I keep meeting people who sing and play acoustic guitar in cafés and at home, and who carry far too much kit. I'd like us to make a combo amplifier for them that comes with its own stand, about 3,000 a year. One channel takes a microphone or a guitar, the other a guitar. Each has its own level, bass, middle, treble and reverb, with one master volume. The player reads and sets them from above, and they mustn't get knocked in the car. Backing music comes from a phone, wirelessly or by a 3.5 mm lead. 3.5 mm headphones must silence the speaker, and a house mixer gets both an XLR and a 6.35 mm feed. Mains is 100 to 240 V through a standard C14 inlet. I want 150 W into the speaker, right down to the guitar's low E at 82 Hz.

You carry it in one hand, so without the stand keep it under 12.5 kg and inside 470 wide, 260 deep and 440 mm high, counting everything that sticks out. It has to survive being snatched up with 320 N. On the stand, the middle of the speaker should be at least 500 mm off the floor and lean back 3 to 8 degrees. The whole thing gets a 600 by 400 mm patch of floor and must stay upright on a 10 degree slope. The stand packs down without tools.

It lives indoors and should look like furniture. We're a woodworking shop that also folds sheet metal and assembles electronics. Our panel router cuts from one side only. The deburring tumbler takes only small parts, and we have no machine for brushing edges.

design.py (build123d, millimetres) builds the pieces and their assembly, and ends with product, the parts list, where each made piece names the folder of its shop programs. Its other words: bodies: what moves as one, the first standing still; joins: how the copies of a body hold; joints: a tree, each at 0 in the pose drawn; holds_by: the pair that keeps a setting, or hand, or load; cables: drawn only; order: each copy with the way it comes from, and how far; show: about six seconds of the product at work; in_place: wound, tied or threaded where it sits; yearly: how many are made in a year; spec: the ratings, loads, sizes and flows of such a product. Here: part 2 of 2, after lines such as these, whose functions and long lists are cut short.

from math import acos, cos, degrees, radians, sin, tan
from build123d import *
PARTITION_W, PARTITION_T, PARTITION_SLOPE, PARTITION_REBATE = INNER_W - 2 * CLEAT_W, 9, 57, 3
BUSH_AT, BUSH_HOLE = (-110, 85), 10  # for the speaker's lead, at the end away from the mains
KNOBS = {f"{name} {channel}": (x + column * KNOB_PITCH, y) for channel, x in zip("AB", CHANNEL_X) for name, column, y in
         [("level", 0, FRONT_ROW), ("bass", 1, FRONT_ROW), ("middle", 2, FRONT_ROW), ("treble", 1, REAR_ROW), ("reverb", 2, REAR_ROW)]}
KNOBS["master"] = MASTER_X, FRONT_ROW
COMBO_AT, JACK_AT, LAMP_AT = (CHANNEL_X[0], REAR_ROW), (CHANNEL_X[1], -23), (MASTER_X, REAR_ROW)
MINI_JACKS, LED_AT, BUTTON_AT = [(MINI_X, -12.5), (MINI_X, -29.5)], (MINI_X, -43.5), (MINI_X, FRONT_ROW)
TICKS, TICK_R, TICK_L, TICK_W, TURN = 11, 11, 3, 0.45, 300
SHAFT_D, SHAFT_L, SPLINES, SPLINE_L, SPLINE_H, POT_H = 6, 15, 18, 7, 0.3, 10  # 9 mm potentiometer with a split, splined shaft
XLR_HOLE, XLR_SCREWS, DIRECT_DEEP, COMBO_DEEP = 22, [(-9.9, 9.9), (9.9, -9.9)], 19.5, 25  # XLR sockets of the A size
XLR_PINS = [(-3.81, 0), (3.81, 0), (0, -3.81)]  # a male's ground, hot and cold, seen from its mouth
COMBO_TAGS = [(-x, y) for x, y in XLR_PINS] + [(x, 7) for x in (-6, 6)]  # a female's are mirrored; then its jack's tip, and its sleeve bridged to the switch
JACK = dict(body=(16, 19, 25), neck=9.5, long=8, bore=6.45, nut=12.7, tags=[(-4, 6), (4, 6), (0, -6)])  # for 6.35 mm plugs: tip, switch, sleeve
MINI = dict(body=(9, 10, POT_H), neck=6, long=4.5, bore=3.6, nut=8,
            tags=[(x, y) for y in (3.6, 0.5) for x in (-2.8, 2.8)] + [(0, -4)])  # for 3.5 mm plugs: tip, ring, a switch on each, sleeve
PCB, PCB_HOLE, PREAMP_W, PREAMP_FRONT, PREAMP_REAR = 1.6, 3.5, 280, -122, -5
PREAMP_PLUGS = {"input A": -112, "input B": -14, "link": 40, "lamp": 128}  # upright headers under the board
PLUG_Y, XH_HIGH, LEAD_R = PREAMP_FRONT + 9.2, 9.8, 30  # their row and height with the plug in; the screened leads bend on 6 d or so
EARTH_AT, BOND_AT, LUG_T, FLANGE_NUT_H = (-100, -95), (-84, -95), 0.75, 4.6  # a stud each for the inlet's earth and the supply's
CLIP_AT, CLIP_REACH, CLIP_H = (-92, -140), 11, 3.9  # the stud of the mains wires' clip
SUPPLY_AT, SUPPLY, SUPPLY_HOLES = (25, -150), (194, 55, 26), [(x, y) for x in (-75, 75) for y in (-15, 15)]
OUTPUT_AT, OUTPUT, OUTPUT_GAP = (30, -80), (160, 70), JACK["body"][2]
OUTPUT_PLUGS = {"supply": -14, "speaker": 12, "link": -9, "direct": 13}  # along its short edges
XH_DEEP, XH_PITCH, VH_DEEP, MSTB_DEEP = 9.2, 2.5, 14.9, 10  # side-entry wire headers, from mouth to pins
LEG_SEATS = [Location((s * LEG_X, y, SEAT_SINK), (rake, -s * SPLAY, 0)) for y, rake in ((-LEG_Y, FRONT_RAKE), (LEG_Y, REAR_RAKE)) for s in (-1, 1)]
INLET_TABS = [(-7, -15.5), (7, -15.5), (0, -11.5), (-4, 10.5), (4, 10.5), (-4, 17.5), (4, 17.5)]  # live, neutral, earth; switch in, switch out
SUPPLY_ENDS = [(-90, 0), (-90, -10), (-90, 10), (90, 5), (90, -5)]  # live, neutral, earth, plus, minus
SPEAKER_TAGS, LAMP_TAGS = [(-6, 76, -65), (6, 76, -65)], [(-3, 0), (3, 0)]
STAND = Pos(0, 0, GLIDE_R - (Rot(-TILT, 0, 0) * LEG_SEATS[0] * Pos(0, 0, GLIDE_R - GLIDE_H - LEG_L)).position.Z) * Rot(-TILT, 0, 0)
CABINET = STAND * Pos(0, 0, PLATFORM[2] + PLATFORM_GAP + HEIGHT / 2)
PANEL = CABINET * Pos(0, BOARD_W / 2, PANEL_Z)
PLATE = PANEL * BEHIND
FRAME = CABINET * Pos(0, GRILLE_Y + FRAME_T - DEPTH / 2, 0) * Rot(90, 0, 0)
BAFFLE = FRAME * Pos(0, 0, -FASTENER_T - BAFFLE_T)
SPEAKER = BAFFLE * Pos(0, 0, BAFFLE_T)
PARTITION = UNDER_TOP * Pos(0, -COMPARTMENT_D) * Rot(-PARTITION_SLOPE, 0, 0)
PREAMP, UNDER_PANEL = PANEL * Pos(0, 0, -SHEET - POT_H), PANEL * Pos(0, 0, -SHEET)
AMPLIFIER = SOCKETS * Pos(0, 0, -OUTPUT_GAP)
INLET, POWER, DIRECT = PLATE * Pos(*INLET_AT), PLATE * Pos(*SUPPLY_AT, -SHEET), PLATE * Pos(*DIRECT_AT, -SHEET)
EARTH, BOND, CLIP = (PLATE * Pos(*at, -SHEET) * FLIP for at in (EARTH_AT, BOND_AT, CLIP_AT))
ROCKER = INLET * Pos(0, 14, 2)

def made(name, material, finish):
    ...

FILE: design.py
def unit(bought, *parts):
    """The pieces of one bought unit: name, material, finish, grams, and threads as (male, d, pitch, from, to)."""
    return {name: {"bought": bought, "material": material, "finish": finish, "grams": grams,
                   "threads": [dict(zip(("male", "d", "pitch", "from", "to"), t)) for t in threads]} for name, material, finish, grams, *threads in parts}


def thread(male, d, pitch, z0, z1, at=(0, 0)):
    return male, d, pitch, (*at, z0), (*at, z1)

def copies(name, *numbers):
    return [f"{name}-{k}" for k in (range(numbers[0], numbers[1] + 1) if len(numbers) == 2 else range(1, numbers[0] + 1))]


def point(frame, *at):
    return tuple((frame * Pos(*at)).position)


def way(frame, *direction):
    return tuple((frame * Pos(*direction)).position - frame.position)


def put(names, frame, direction, travel):
    return {"put": [names] if isinstance(names, str) else names, "from": way(frame, *direction), "travel": travel}


def group(name, *steps):
    return {"group": name, "steps": list(steps)}


def wire(d, colour, *stops):
    return {"d": d, "finish": f"{colour} plastic", "through": [("amplifier", point(frame, *at), way(frame, *heading)) for frame, at, heading in stops]}


def bend(frame):
    """Three stops on a lead's quarter turn: it runs along -y, and turns up along z into the frame's origin."""
    return [(frame, (0, LEAD_R * (1 - cos(a)), -LEAD_R * sin(a)), (0, -sin(a), cos(a))) for a in map(radians, (90, 45, 0))]


def to_preamp(plug, pins, at, deep, conductors):
    """A lead that slants away from solder tags under the panel, and sweeps up into a plug of so many pins; its conductors, (d, colour, tag, pin), follow the thickest."""
    tags, conductors = UNDER_PANEL * Pos(*at, -deep), list(conductors)
    mouth = {pin: PREAMP * Pos(PREAMP_PLUGS[plug] + (pin - (pins + 1) / 2) * XH_PITCH, PLUG_Y, -PCB - XH_HIGH) for *_, pin in conductors}
    *_, first_tag, first_pin = max(conductors)
    run = [(tags * Pos(*first_tag), (0, -25, -14), (0, -1, -0.4)), *bend(mouth[first_pin])[:2]]
    return [wire(d, colour, (tags, (*tag, 0), (0, -1, -0.7)), *run, *[(mouth[pin], (0, 0, z), OUT) for z in (0, XH_HIGH - 3)]) for d, colour, tag, pin in conductors]


def at_output(plug, side, deep, along=0):
    """The last two stops of a wire into a plug on that side of the output board."""
    return [(AMPLIFIER, (side * (OUTPUT[0] / 2 - x), OUTPUT_PLUGS[plug] + along, 3), (-side, 0, 0)) for x in (-2, deep)]


OUT, IN = (0, 0, 1), (0, 0, -1)
product = {
    "name": "Acoustic guitar combo amplifier on a stand",
    "yearly": 3000,
    "pieces": {
        **{k: v for name in ("Top board", "Bottom board", "Side board", "Corner rail", "Platform", "Leg") for k, v in made(name, "mahogany", "mahogany").items()},
        **made("Long cleat", "pine", "pine"), **made("Upright cleat", "pine", "pine"), **made("Glue block", "pine", "pine"),
        **made("Partition", "plywood", "maple"), **made("Partition cheek", "plywood", "maple"),
        **made("Baffle", "plywood", "black paint"), **made("Grille frame", "plywood", "black paint"), **made("Back", "plywood", "mahogany"),
        **made("Grille cloth", "fabric", "#1c1612 fabric"), **made("Pull tab", "leather", "#4a3028 leather"), **made("Badge", "zinc", "nickel"),
        **made("Strap", "leather", "#3e2426 leather"), **made("Strap pad", "leather", "#c9a47c leather"), **made("Strap loop", "zinc", "black paint"),
        **made("Chassis", "aluminium 5052-H32", "black anodised"), **made("Knob", "ABS", "#f2eee8 plastic"),
        **made("Preamp board", "FR4", "green"), **made("Output board", "FR4", "green"), **made("Heat spreader", "aluminium 6061-T6", "aluminium"),
        "Long screw": {"bought": "TAPPING 3.5x35", "finish": "blackened steel"},
        "Short screw": {"bought": "TAPPING 3.5x13", "finish": "blackened steel"},
        "Socket screw": {"bought": "TAPPING 2.9x9.5", "finish": "blackened steel"},
        "Handle screw, thread lock": {"bought": "ISO10642 M4x30", "finish": "blackened steel"},
        "Speaker screw, thread lock": {"bought": "ISO7045 M4x20", "finish": "blackened steel"},
        "Supply screw, thread lock": {"bought": "ISO7045 M4x6", "finish": "blackened steel"},
        "Board screw, thread lock": {"bought": "ISO7045 M3x8", "finish": "blackened steel"},
        "Preamp standoff": {"bought": "STANDOFF M3x12"},
        "Stud": {"bought": "STUD M4x12"},
        "Lock nut": {"bought": "ISO10511 M4"},
        **unit("serrated flange nut M4, class 8, zinc plated", ("Earth nut", "steel, class 8", "zinc steel", 1.46, thread(False, 4, 0.7, 0, FLANGE_NUT_H))),
        **unit("self-clinching floating nut M4, for a 7.4 hole in sheet from 1.4, steel", ("Panel nut", "zinc steel", "zinc steel", 1.6, thread(False, 4, 0.7, -1.4, 3.3))),
        **unit("split push-in rubber bush for a 10 mm hole, sealing on a 5 mm cable", ("Lead bush", "rubber", "black rubber", 1)),
        **unit("nylon loop clamp for a 5.4 mm bundle, M4", ("Cable clip", "pa6", "black plastic", 0.6)),
        **unit("ring terminal M4 for 1.5 mm2 wire, crimped", ("Earth terminal", "copper, tinned", "tin", 0.6)),
        **unit("brass spacer M3 x 25, hexagonal, tapped from both ends", ("Output standoff", "brass", "brass", 4.8, thread(False, 3, 0.5, 0, 8), thread(False, 3, 0.5, 25, 17))),
        **unit("pronged drive-in nut M4 x 8, flange 15, steel", ("Tee nut", "mild steel", "zinc steel", 2, thread(False, 4, 0.7, -6.9, 1.1))),
        **unit("staple 80/6, crown 12.8 x leg 6, upholstery", ("Staple", "zinc steel", "zinc steel", 0.11)),
        **unit("screw-in insert for wood M8 x 18, slotted, 16 over its thread, steel", ("Leg insert", "mild steel S235", "zinc steel", 13.7, thread(False, 8, 1.25, 3, 18), thread(True, 16, -4, 0, 17))),
        **unit("furniture leg bolt, M8 x 18 and wood thread 8 x 52, zinc steel", ("Hanger bolt", "zinc steel", "zinc steel", 17, thread(True, 8, 1.25, 0, 18), thread(True, 8, -3.6, 0, -52))),
        **unit("domed furniture glide 16 with a ribbed stem 5 x 10", ("Glide", "pa6", "black plastic", 0.7)),
        **unit("screw-on rubber cabinet foot 20 x 10, with a moulded-in washer", ("Rubber foot", "rubber", "black rubber", 3.4)),
        **unit("double-cap leather rivet, cap 10, post 4 x 11, for 8 to 9 of leather", ("Strap rivet", "brass", "blackened steel", 1.2)),
        **unit("waxed polyester thread 0.9 mm", ("Stitching", "thread", "#e8dcc8 fabric", 0.5)),
        **unit("polyester wadding 20 mm", ("Wadding", "felt", "white felt", 20)),
        **unit("hook-and-loop tape 20 x 20, self-adhesive, mated pair", ("Hook-and-loop pad", "fabric", "black fabric", 0.5)),
        **unit("printed polycarbonate label 80 x 40 x 0.5, self-adhesive: tips over if pulled, do not leave on its stand near small children", ("Warning label", "pc", "yellow plastic", 2)),
        **unit("thermal pad 8 x 16 x 1, 12 W/mK", ("Thermal pad", "silicone", "grey rubber", 0.4)),

        **unit("Class D amplifier chip TPA3255, HTSSOP-44", ("Amplifier chip", "epoxy", "black plastic", 0.3)),
        **unit("full-range loudspeaker 10 inch, 8 ohm, 150 W, with its gasket", ("Speaker basket", "steel", "black paint", 650),
               ("Speaker cone", "paper", "black paper", 35), ("Speaker magnet", "ferrite", "dark grey paint", 2500)),

        **unit("PCB potentiometer 9 mm, M7 bush, splined shaft 15", ("Potentiometer", "zinc steel", "zinc steel", 3.4, thread(True, 7, 0.75, POT_H + 0.5, POT_H + 5)),
               ("Potentiometer shaft", "aluminium", "aluminium", 1.1), ("Potentiometer nut", "nickel brass", "nickel", 0.7, thread(False, 7, 0.75, 0, 2))),
        **unit("upright jack socket 6.35 mm, mono, switched", ("Jack", "brass, nickel-plated", "nickel", 9, thread(True, JACK["neck"], 0.794, 0, JACK["long"])),
               ("Jack washer", "brass, nickel-plated", "nickel", 0.9), ("Jack nut", "brass, nickel-plated", "nickel", 1.2, thread(False, JACK["neck"], 0.794, 0, 2))),
        **unit("upright jack socket 3.5 mm, stereo, switched", ("Mini jack", "brass, nickel-plated", "nickel", 1.3, thread(True, MINI["neck"], 0.5, 0, MINI["long"])),
               ("Mini jack nut", "brass, nickel-plated", "nickel", 0.4, thread(False, MINI["neck"], 0.5, 0, 1.8))),
        **unit("combined XLR and 6.35 mm jack socket, switched, latching, panel", ("Combo socket", "pa6", "black plastic", 14), ("Combo latch", "steel", "nickel", 0.35)),
        **unit("XLR chassis plug, 3 pins, A size, panel", ("Direct socket", "pa6", "black plastic", 10)),
        **unit("tactile switch 6 x 6 with a round cap, 13 high, 3.5 N", ("Pairing switch", "pa6", "black plastic", 0.25), ("Pairing button", "pom", "black plastic", 0.3)),
        **unit("LED 3 mm, blue, long leads", ("Pairing LED", "epoxy", "grey plastic", 0.15)),
        **unit("panel indicator lamp 16 mm, LED, 12 V DC, amber jewel", ("Pilot lamp", "brass, nickel-plated", "chrome", 22, thread(True, 16, 1, 0, -24)),
               ("Pilot lamp lens", "pc", "#d9780f plastic", 0.6), ("Pilot lamp nut", "brass, nickel-plated", "nickel", 2.4, thread(False, 16, 1, 0, 2.5))),
        **unit("IEC appliance inlet with switch and fuse, C14, 10 A, snap-in, 2 mm, fitted with a T3.15 A fuse 5 x 20", ("Mains inlet", "pa6", "black plastic", 27), ("Mains rocker", "pc", "black plastic", 1.5)),
        **unit("enclosed power supply 100-240 V AC to 51 V DC, 200 W, 194 x 55 x 26",
               ("Power supply", "aluminium", "aluminium", 470, *[thread(False, 4, 0.7, 0, -5, at) for at in SUPPLY_HOLES])),
    },
    "bodies": {"amplifier": [], "rocker": ["Mains rocker-1"], "button": ["Pairing button-1"],
               **{name: [f"Knob-{k}", f"Potentiometer shaft-{k}"] for k, name in enumerate(KNOBS, 1)}},
    "joints": [  # a knob stays by its potentiometer's own friction, the rocker snaps over centre, the button springs back
        *[{"name": name, "type": "hinge", "on": "amplifier", "moves": name, "at": point(PANEL, *at), "axis": way(PANEL, *IN), "range": [-TURN / 2, TURN / 2],
           "holds_by": [f"Potentiometer shaft-{k}", f"Potentiometer-{k}"]} for k, (name, at) in enumerate(KNOBS.items(), 1)],
        {"name": "power", "type": "hinge", "on": "amplifier", "moves": "rocker", "at": point(ROCKER, 0, 0), "axis": way(ROCKER, 0, 1, 0), "range": [0, 18], "holds_by": ["Mains rocker-1", "Mains inlet-1"]},
        {"name": "pairing", "type": "slide", "on": "amplifier", "moves": "button", "at": point(PANEL, *BUTTON_AT), "axis": way(PANEL, *IN), "range": [0, 0.25]},
    ],
    "joins": [
        # The rails are glued from end to end, which seals the box; the boards are quarter-sawn and varnished, so they move little
        *[[f"Corner rail-{k}", board, "glue"] for k, boards in enumerate([(end, side) for end in ("Bottom board-1", "Top board-1") for side in copies("Side board", 2)], 1) for board in boards],
        ["Long cleat-1", "Bottom board-1", "glue"], ["Long cleat-2", "Bottom board-1", "glue"], ["Long cleat-3", "Top board-1", "glue"],
        *[[strip, f"Side board-{k % 2 + 1}", "glue"] for k, strip in enumerate(copies("Upright cleat", 4) + copies("Glue block", 2))],
        *[[part, "Top board-1", "glue"] for part in copies("Glue block", 2) + copies("Partition cheek", 2) + ["Partition-1"]],
        *[[f"Partition cheek-{k}", part, "glue"] for k in (1, 2) for part in ("Partition-1", f"Glue block-{k}", f"Upright cleat-{k + 2}")],
        *[["Back-1", part, "glue"] for part in ["Long cleat-2", "Partition-1"] + copies("Upright cleat", 3, 4) + copies("Glue block", 2) + copies("Partition cheek", 2)],
        ["Wadding-1", "Bottom board-1", "glue"], ["Lead bush-1", "Partition-1", "press"], ["Warning label-1", "Back-1", "glue"],
        ["Strap pad-1", "Strap-1", "sew"], ["Stitching-1", "Strap-1", "sew"],
        *[["Strap-1", loop, "tie"] for loop in copies("Strap loop", 2)],  # each end is folded round its loop's bar, sewn and riveted, not knotted
        *[[rivet, "Strap-1", "stake"] for rivet in copies("Strap rivet", 2)],
        ["Badge-1", "Grille frame-1", "glue"],
        ["Pilot lamp lens-1", "Pilot lamp-1", "press"], ["Combo latch-1", "Combo socket-1", "press"],  # both come fitted; the latch rocks in its socket
        *[[nut, board, "press"] for nut, board in zip(copies("Tee nut", 6), ["Baffle-1"] * 4 + ["Top board-1"] * 2)],  # driven in by their prongs
        *[["Baffle-1", strip, "glue"] for strip in ("Long cleat-1", "Long cleat-3", "Upright cleat-1", "Upright cleat-2")],
        *[[pad, panel, "glue"] for pad in copies("Hook-and-loop pad", 4) for panel in ("Grille frame-1", "Baffle-1")],  # one half on each; the halves pull apart
        *[[part, "Chassis-1", "press"] for part in copies("Preamp standoff", 4) + copies("Panel nut", 2) + copies("Stud", 3)],  # self-clinching; their knurled heads are left out
        ["Mains inlet-1", "Chassis-1", "snap"],
        *[[part, "Preamp board-1", "solder"] for part in copies("Potentiometer", 11) + copies("Mini jack", 2) + ["Pairing switch-1", "Pairing LED-1"]],
        *[[part, "Output board-1", "solder"] for part in ("Amplifier chip-1", "Jack-2")],  # the chip's 44 leads are left out
        ["Thermal pad-1", "Heat spreader-1", "glue"],  # it clings by its own tack, and is squeezed by a quarter
        *[[knob, shaft, "press"] for knob, shaft in zip(copies("Knob", 11), copies("Potentiometer shaft", 11))],
        *[[glide, leg, "press"] for glide, leg in zip(copies("Glide", 4), copies("Leg", 4))],
        *[[foot, "Platform-1", "rests"] for foot in copies("Rubber foot", 4)],
    ],
    "cables": [  # their plugs and sleeved push-on terminals are left out
        *[wire(2.6, colour, (INLET, (*INLET_TABS[a], -32), IN), (INLET, (*INLET_TABS[b], -32), OUT)) for colour, a, b in (("brown", 0, 3), ("blue", 1, 4))],
        *[wire(2.6, colour, (INLET, (*INLET_TABS[a], -32), IN), *[(CLIP, (1.3 - 2.6 * b - CLIP_REACH, y, CLIP_H), (0, 1, 0)) for y in (-7, 7)],
               (POWER, (-103, SUPPLY_ENDS[b][1] - 12, -26), (1, 0.5, -0.5)), (POWER, (*SUPPLY_ENDS[b], -16.5), OUT))
          for colour, a, b in (("brown", 5, 0), ("blue", 6, 1))],
        wire(2.6, "green", (INLET, (*INLET_TABS[2], -32), IN), (INLET, (-14, 10, -50), (0, 1, 0)), (EARTH, (-17, 0, 2.2), (1, 0, 0))),
        wire(2.6, "green", (BOND, (0, 17, 2.2), (0, 1, 0)), (POWER, (-100, 18, -30), (1, -1, 0)), (POWER, (*SUPPLY_ENDS[2], -16.5), OUT)),
        *[wire(2.4, colour, (POWER, (*SUPPLY_ENDS[k], -16.5), IN), (POWER, (108 + s, 25, -26), (0, 1, 0)), *at_output("supply", 1, MSTB_DEEP, -s))
          for colour, k, s in (("red", 3, -2.5), ("black", 4, 2.5))],
        # The speaker's two-core cable has slack in the compartment, so that it is plugged in before the chassis goes home
        *[wire(2.4, colour, (SPEAKER, tag, IN), *[(PARTITION, (BUSH_AT[0] + 0.6 * s, BUSH_AT[1], z), OUT) for z in (-PARTITION_T - 3, 4)],
               (AMPLIFIER, (105 + s, -45, -15), OUT), *at_output("speaker", 1, VH_DEEP, s))
          for colour, tag, s in zip(("red", "black"), SPEAKER_TAGS, (2, -2))],
        wire(4.5, "grey", *[(PREAMP, (PREAMP_PLUGS["link"], PLUG_Y, -PCB - z), IN) for z in (3, XH_HIGH)], (PREAMP, (PREAMP_PLUGS["link"] + 19, PLUG_Y + 16, -50), (1, 1, -1.1)),
             *bend(AMPLIFIER * Pos(-OUTPUT[0] / 2 - 2, OUTPUT_PLUGS["link"], 3) * Rot(0, 90, 0) * Rot(0, 0, -65)), at_output("link", -1, XH_DEEP)[1]),  # six cores, screened
        *[wire(1.6, colour, (DIRECT, (*tag, -DIRECT_DEEP - 4), IN), *at_output("direct", -1, XH_DEEP, (1 - k) * XH_PITCH))
          for k, (colour, tag) in enumerate(zip(("black", "red", "white"), XLR_PINS))],
        # Both inputs run in screened cable: the thick black conductor is the screen, and the thin cores lie inside it
        *to_preamp("input A", 5, COMBO_AT, COMBO_DEEP + 4, zip((4.5, 1, 1, 1, 1), ("black", "red", "white", "yellow", "blue"), COMBO_TAGS, range(1, 6))),
        *to_preamp("input B", 3, JACK_AT, JACK["body"][2] + 4, zip((1, 1, 3.5), ("red", "blue", "black"), JACK["tags"], range(1, 4))),
        *to_preamp("lamp", 2, LAMP_AT, 29, zip((1.6, 1.6), ("red", "black"), LAMP_TAGS, (1, 2))),
    ],
    "order": [
        # "wound": the cloth is folded round its frame
        group("grille", {"put": ["Grille frame-1"]}, {"put": ["Grille cloth-1"], "in_place": "wound"}, put("Pull tab-1", FRAME, (0, -1, -1), 30),
              put(copies("Staple", 24), FRAME, IN, 15), put("Badge-1", FRAME, OUT, 20), put(copies("Hook-and-loop pad", 4), FRAME, IN, 15)),
        group("preamp", {"put": ["Preamp board-1"]}, put(copies("Potentiometer", 11) + copies("Potentiometer shaft", 11), PANEL, OUT, 15),
              put(copies("Mini jack", 2) + ["Pairing switch-1", "Pairing button-1", "Pairing LED-1"], PANEL, OUT, 15)),
        group("output stage", {"put": ["Output board-1"]}, put(["Amplifier chip-1", "Jack-2"], PLATE, OUT, 15), put("Thermal pad-1", PLATE, OUT, 10),
              put(["Heat spreader-1"] + copies("Output standoff", 4), PLATE, OUT, 15), put(copies("Board screw, thread lock", 5, 10), PLATE, IN, 15)),
        group("chassis", {"put": ["Chassis-1"]}, put(copies("Preamp standoff", 4), PANEL, OUT, 20), put(copies("Panel nut", 2), PANEL, IN, 10), put(copies("Stud", 3), PLATE, OUT, 20),
              put("@preamp", PANEL, IN, 25), put(copies("Board screw, thread lock", 4), PANEL, IN, 15), put(copies("Potentiometer nut", 11) + copies("Mini jack nut", 2), PANEL, OUT, 20),
              put(["Combo socket-1", "Jack-1"], PANEL, IN, 45), put(copies("Socket screw", 2) + ["Combo latch-1", "Jack washer-1"], PANEL, OUT, 15), put("Jack nut-1", PANEL, OUT, 15),
              put(["Pilot lamp-1", "Pilot lamp lens-1"], PANEL, OUT, 40), put("Pilot lamp nut-1", PANEL, IN, 35),
              put("@output stage", PLATE, IN, 20), put("Direct socket-1", PLATE, IN, 20),
              put(copies("Board screw, thread lock", 11, 16) + copies("Socket screw", 3, 4) + ["Jack washer-2"], PLATE, OUT, 15), put("Jack nut-2", PLATE, OUT, 15),
              put("Power supply-1", PLATE, IN, 30), put(copies("Supply screw, thread lock", 4), PLATE, OUT, 15), put(["Mains inlet-1", "Mains rocker-1"], PLATE, OUT, 40),
              put(copies("Earth terminal", 2) + ["Cable clip-1"], PLATE, IN, 15), put(copies("Earth nut", 2) + ["Lock nut-1"], PLATE, IN, 15),
              put(copies("Knob", 11), PANEL, OUT, 20)),
        group("speaker board", {"put": ["Baffle-1"]}, put(copies("Tee nut", 4), BAFFLE, IN, 15),
              put(["Speaker basket-1", "Speaker cone-1", "Speaker magnet-1"], BAFFLE, OUT, 120), put(copies("Speaker screw, thread lock", 4), BAFFLE, OUT, 25)),
        group("compartment", {"put": ["Partition-1"]}, put(copies("Partition cheek", 2) + ["Lead bush-1"], PARTITION, OUT, 20)),
        group("top", {"put": ["Top board-1"]}, put(copies("Tee nut", 5, 6), CABINET, IN, 15), put(copies("Corner rail", 3, 4), CABINET, OUT, 30)),
        # The handle is folded, sewn and riveted on the bench, and screwed on last
        group("handle", {"put": copies("Strap loop", 2)}, {"put": ["Strap-1"], "in_place": "threaded"}, put("Strap pad-1", FRAME, OUT, 40),
              {"put": ["Stitching-1"], "in_place": "threaded"}, put(copies("Strap rivet", 2), CABINET, OUT, 20)),
        group("cabinet", {"put": ["Bottom board-1"]}, put(copies("Corner rail", 2), CABINET, IN, 30), put(copies("Side board", 2), CABINET, OUT, 30), put("@top", CABINET, OUT, 30),
              put(["Long cleat-1", "Long cleat-3"], FRAME, OUT, 70), put(copies("Upright cleat", 2), FRAME, OUT, 70),
              put("Long cleat-2", PLATE, OUT, 50), put(copies("Upright cleat", 3, 4), PLATE, OUT, 50), put(copies("Glue block", 2), PLATE, OUT, 100),
              {"put": ["@compartment"], "path": [way(CABINET, 0, 0, -10), way(PLATE, 0, 0, 170)]},
              put(copies("Rubber foot", 4), CABINET, IN, 15), put(copies("Short screw", 4), CABINET, IN, 25), put("Wadding-1", CABINET, OUT, 30),
              put("@speaker board", FRAME, OUT, 140), put(copies("Long screw", 16), FRAME, OUT, 40),
              put("Back-1", PLATE, OUT, 30), put(copies("Long screw", 17, 22), PLATE, OUT, 40), put("Warning label-1", PLATE, OUT, 15),
              put("@chassis", PLATE, OUT, 140), put(copies("Long screw", 23, 28) + copies("Short screw", 5, 7), PLATE, OUT, 40),
              put("@handle", CABINET, OUT, 20), put(copies("Handle screw, thread lock", 4), CABINET, OUT, 35), put("@grille", FRAME, OUT, 40)),
        *[group(f"leg {k}", {"put": [f"Leg-{k}"]}, put(f"Hanger bolt-{k}", STAND * seat, OUT, 55), put(f"Glide-{k}", STAND * seat, IN, 20)) for k, seat in enumerate(LEG_SEATS, 1)],
        {"put": ["Platform-1"]},
        *[put(part, STAND * seat, IN, 40) for k, seat in enumerate(LEG_SEATS, 1) for part in (f"Leg insert-{k}", f"@leg {k}")],
        put("@cabinet", CABINET, OUT, 60),
    ],
    "show": [{"move": {"power": 18}, "seconds": 0.5}, {"light": True, "seconds": 0.5}, {"move": {"level A": 70, "level B": 100}, "seconds": 1.2},
             {"move": {"bass A": -50, "middle A": 40, "treble A": 80, "bass B": 60, "middle B": -70, "treble B": 45}, "seconds": 1.2},
             {"move": {"reverb A": 110, "reverb B": -90, "master": -TURN / 2}, "seconds": 1.2}, {"move": {"master": 120}, "seconds": 1.4}],
    "spec": {"volts": 230, "watts": 200, "loads": [{"on": "Strap-1", "newtons": 320, "way": way(CABINET, *OUT)}]},
}
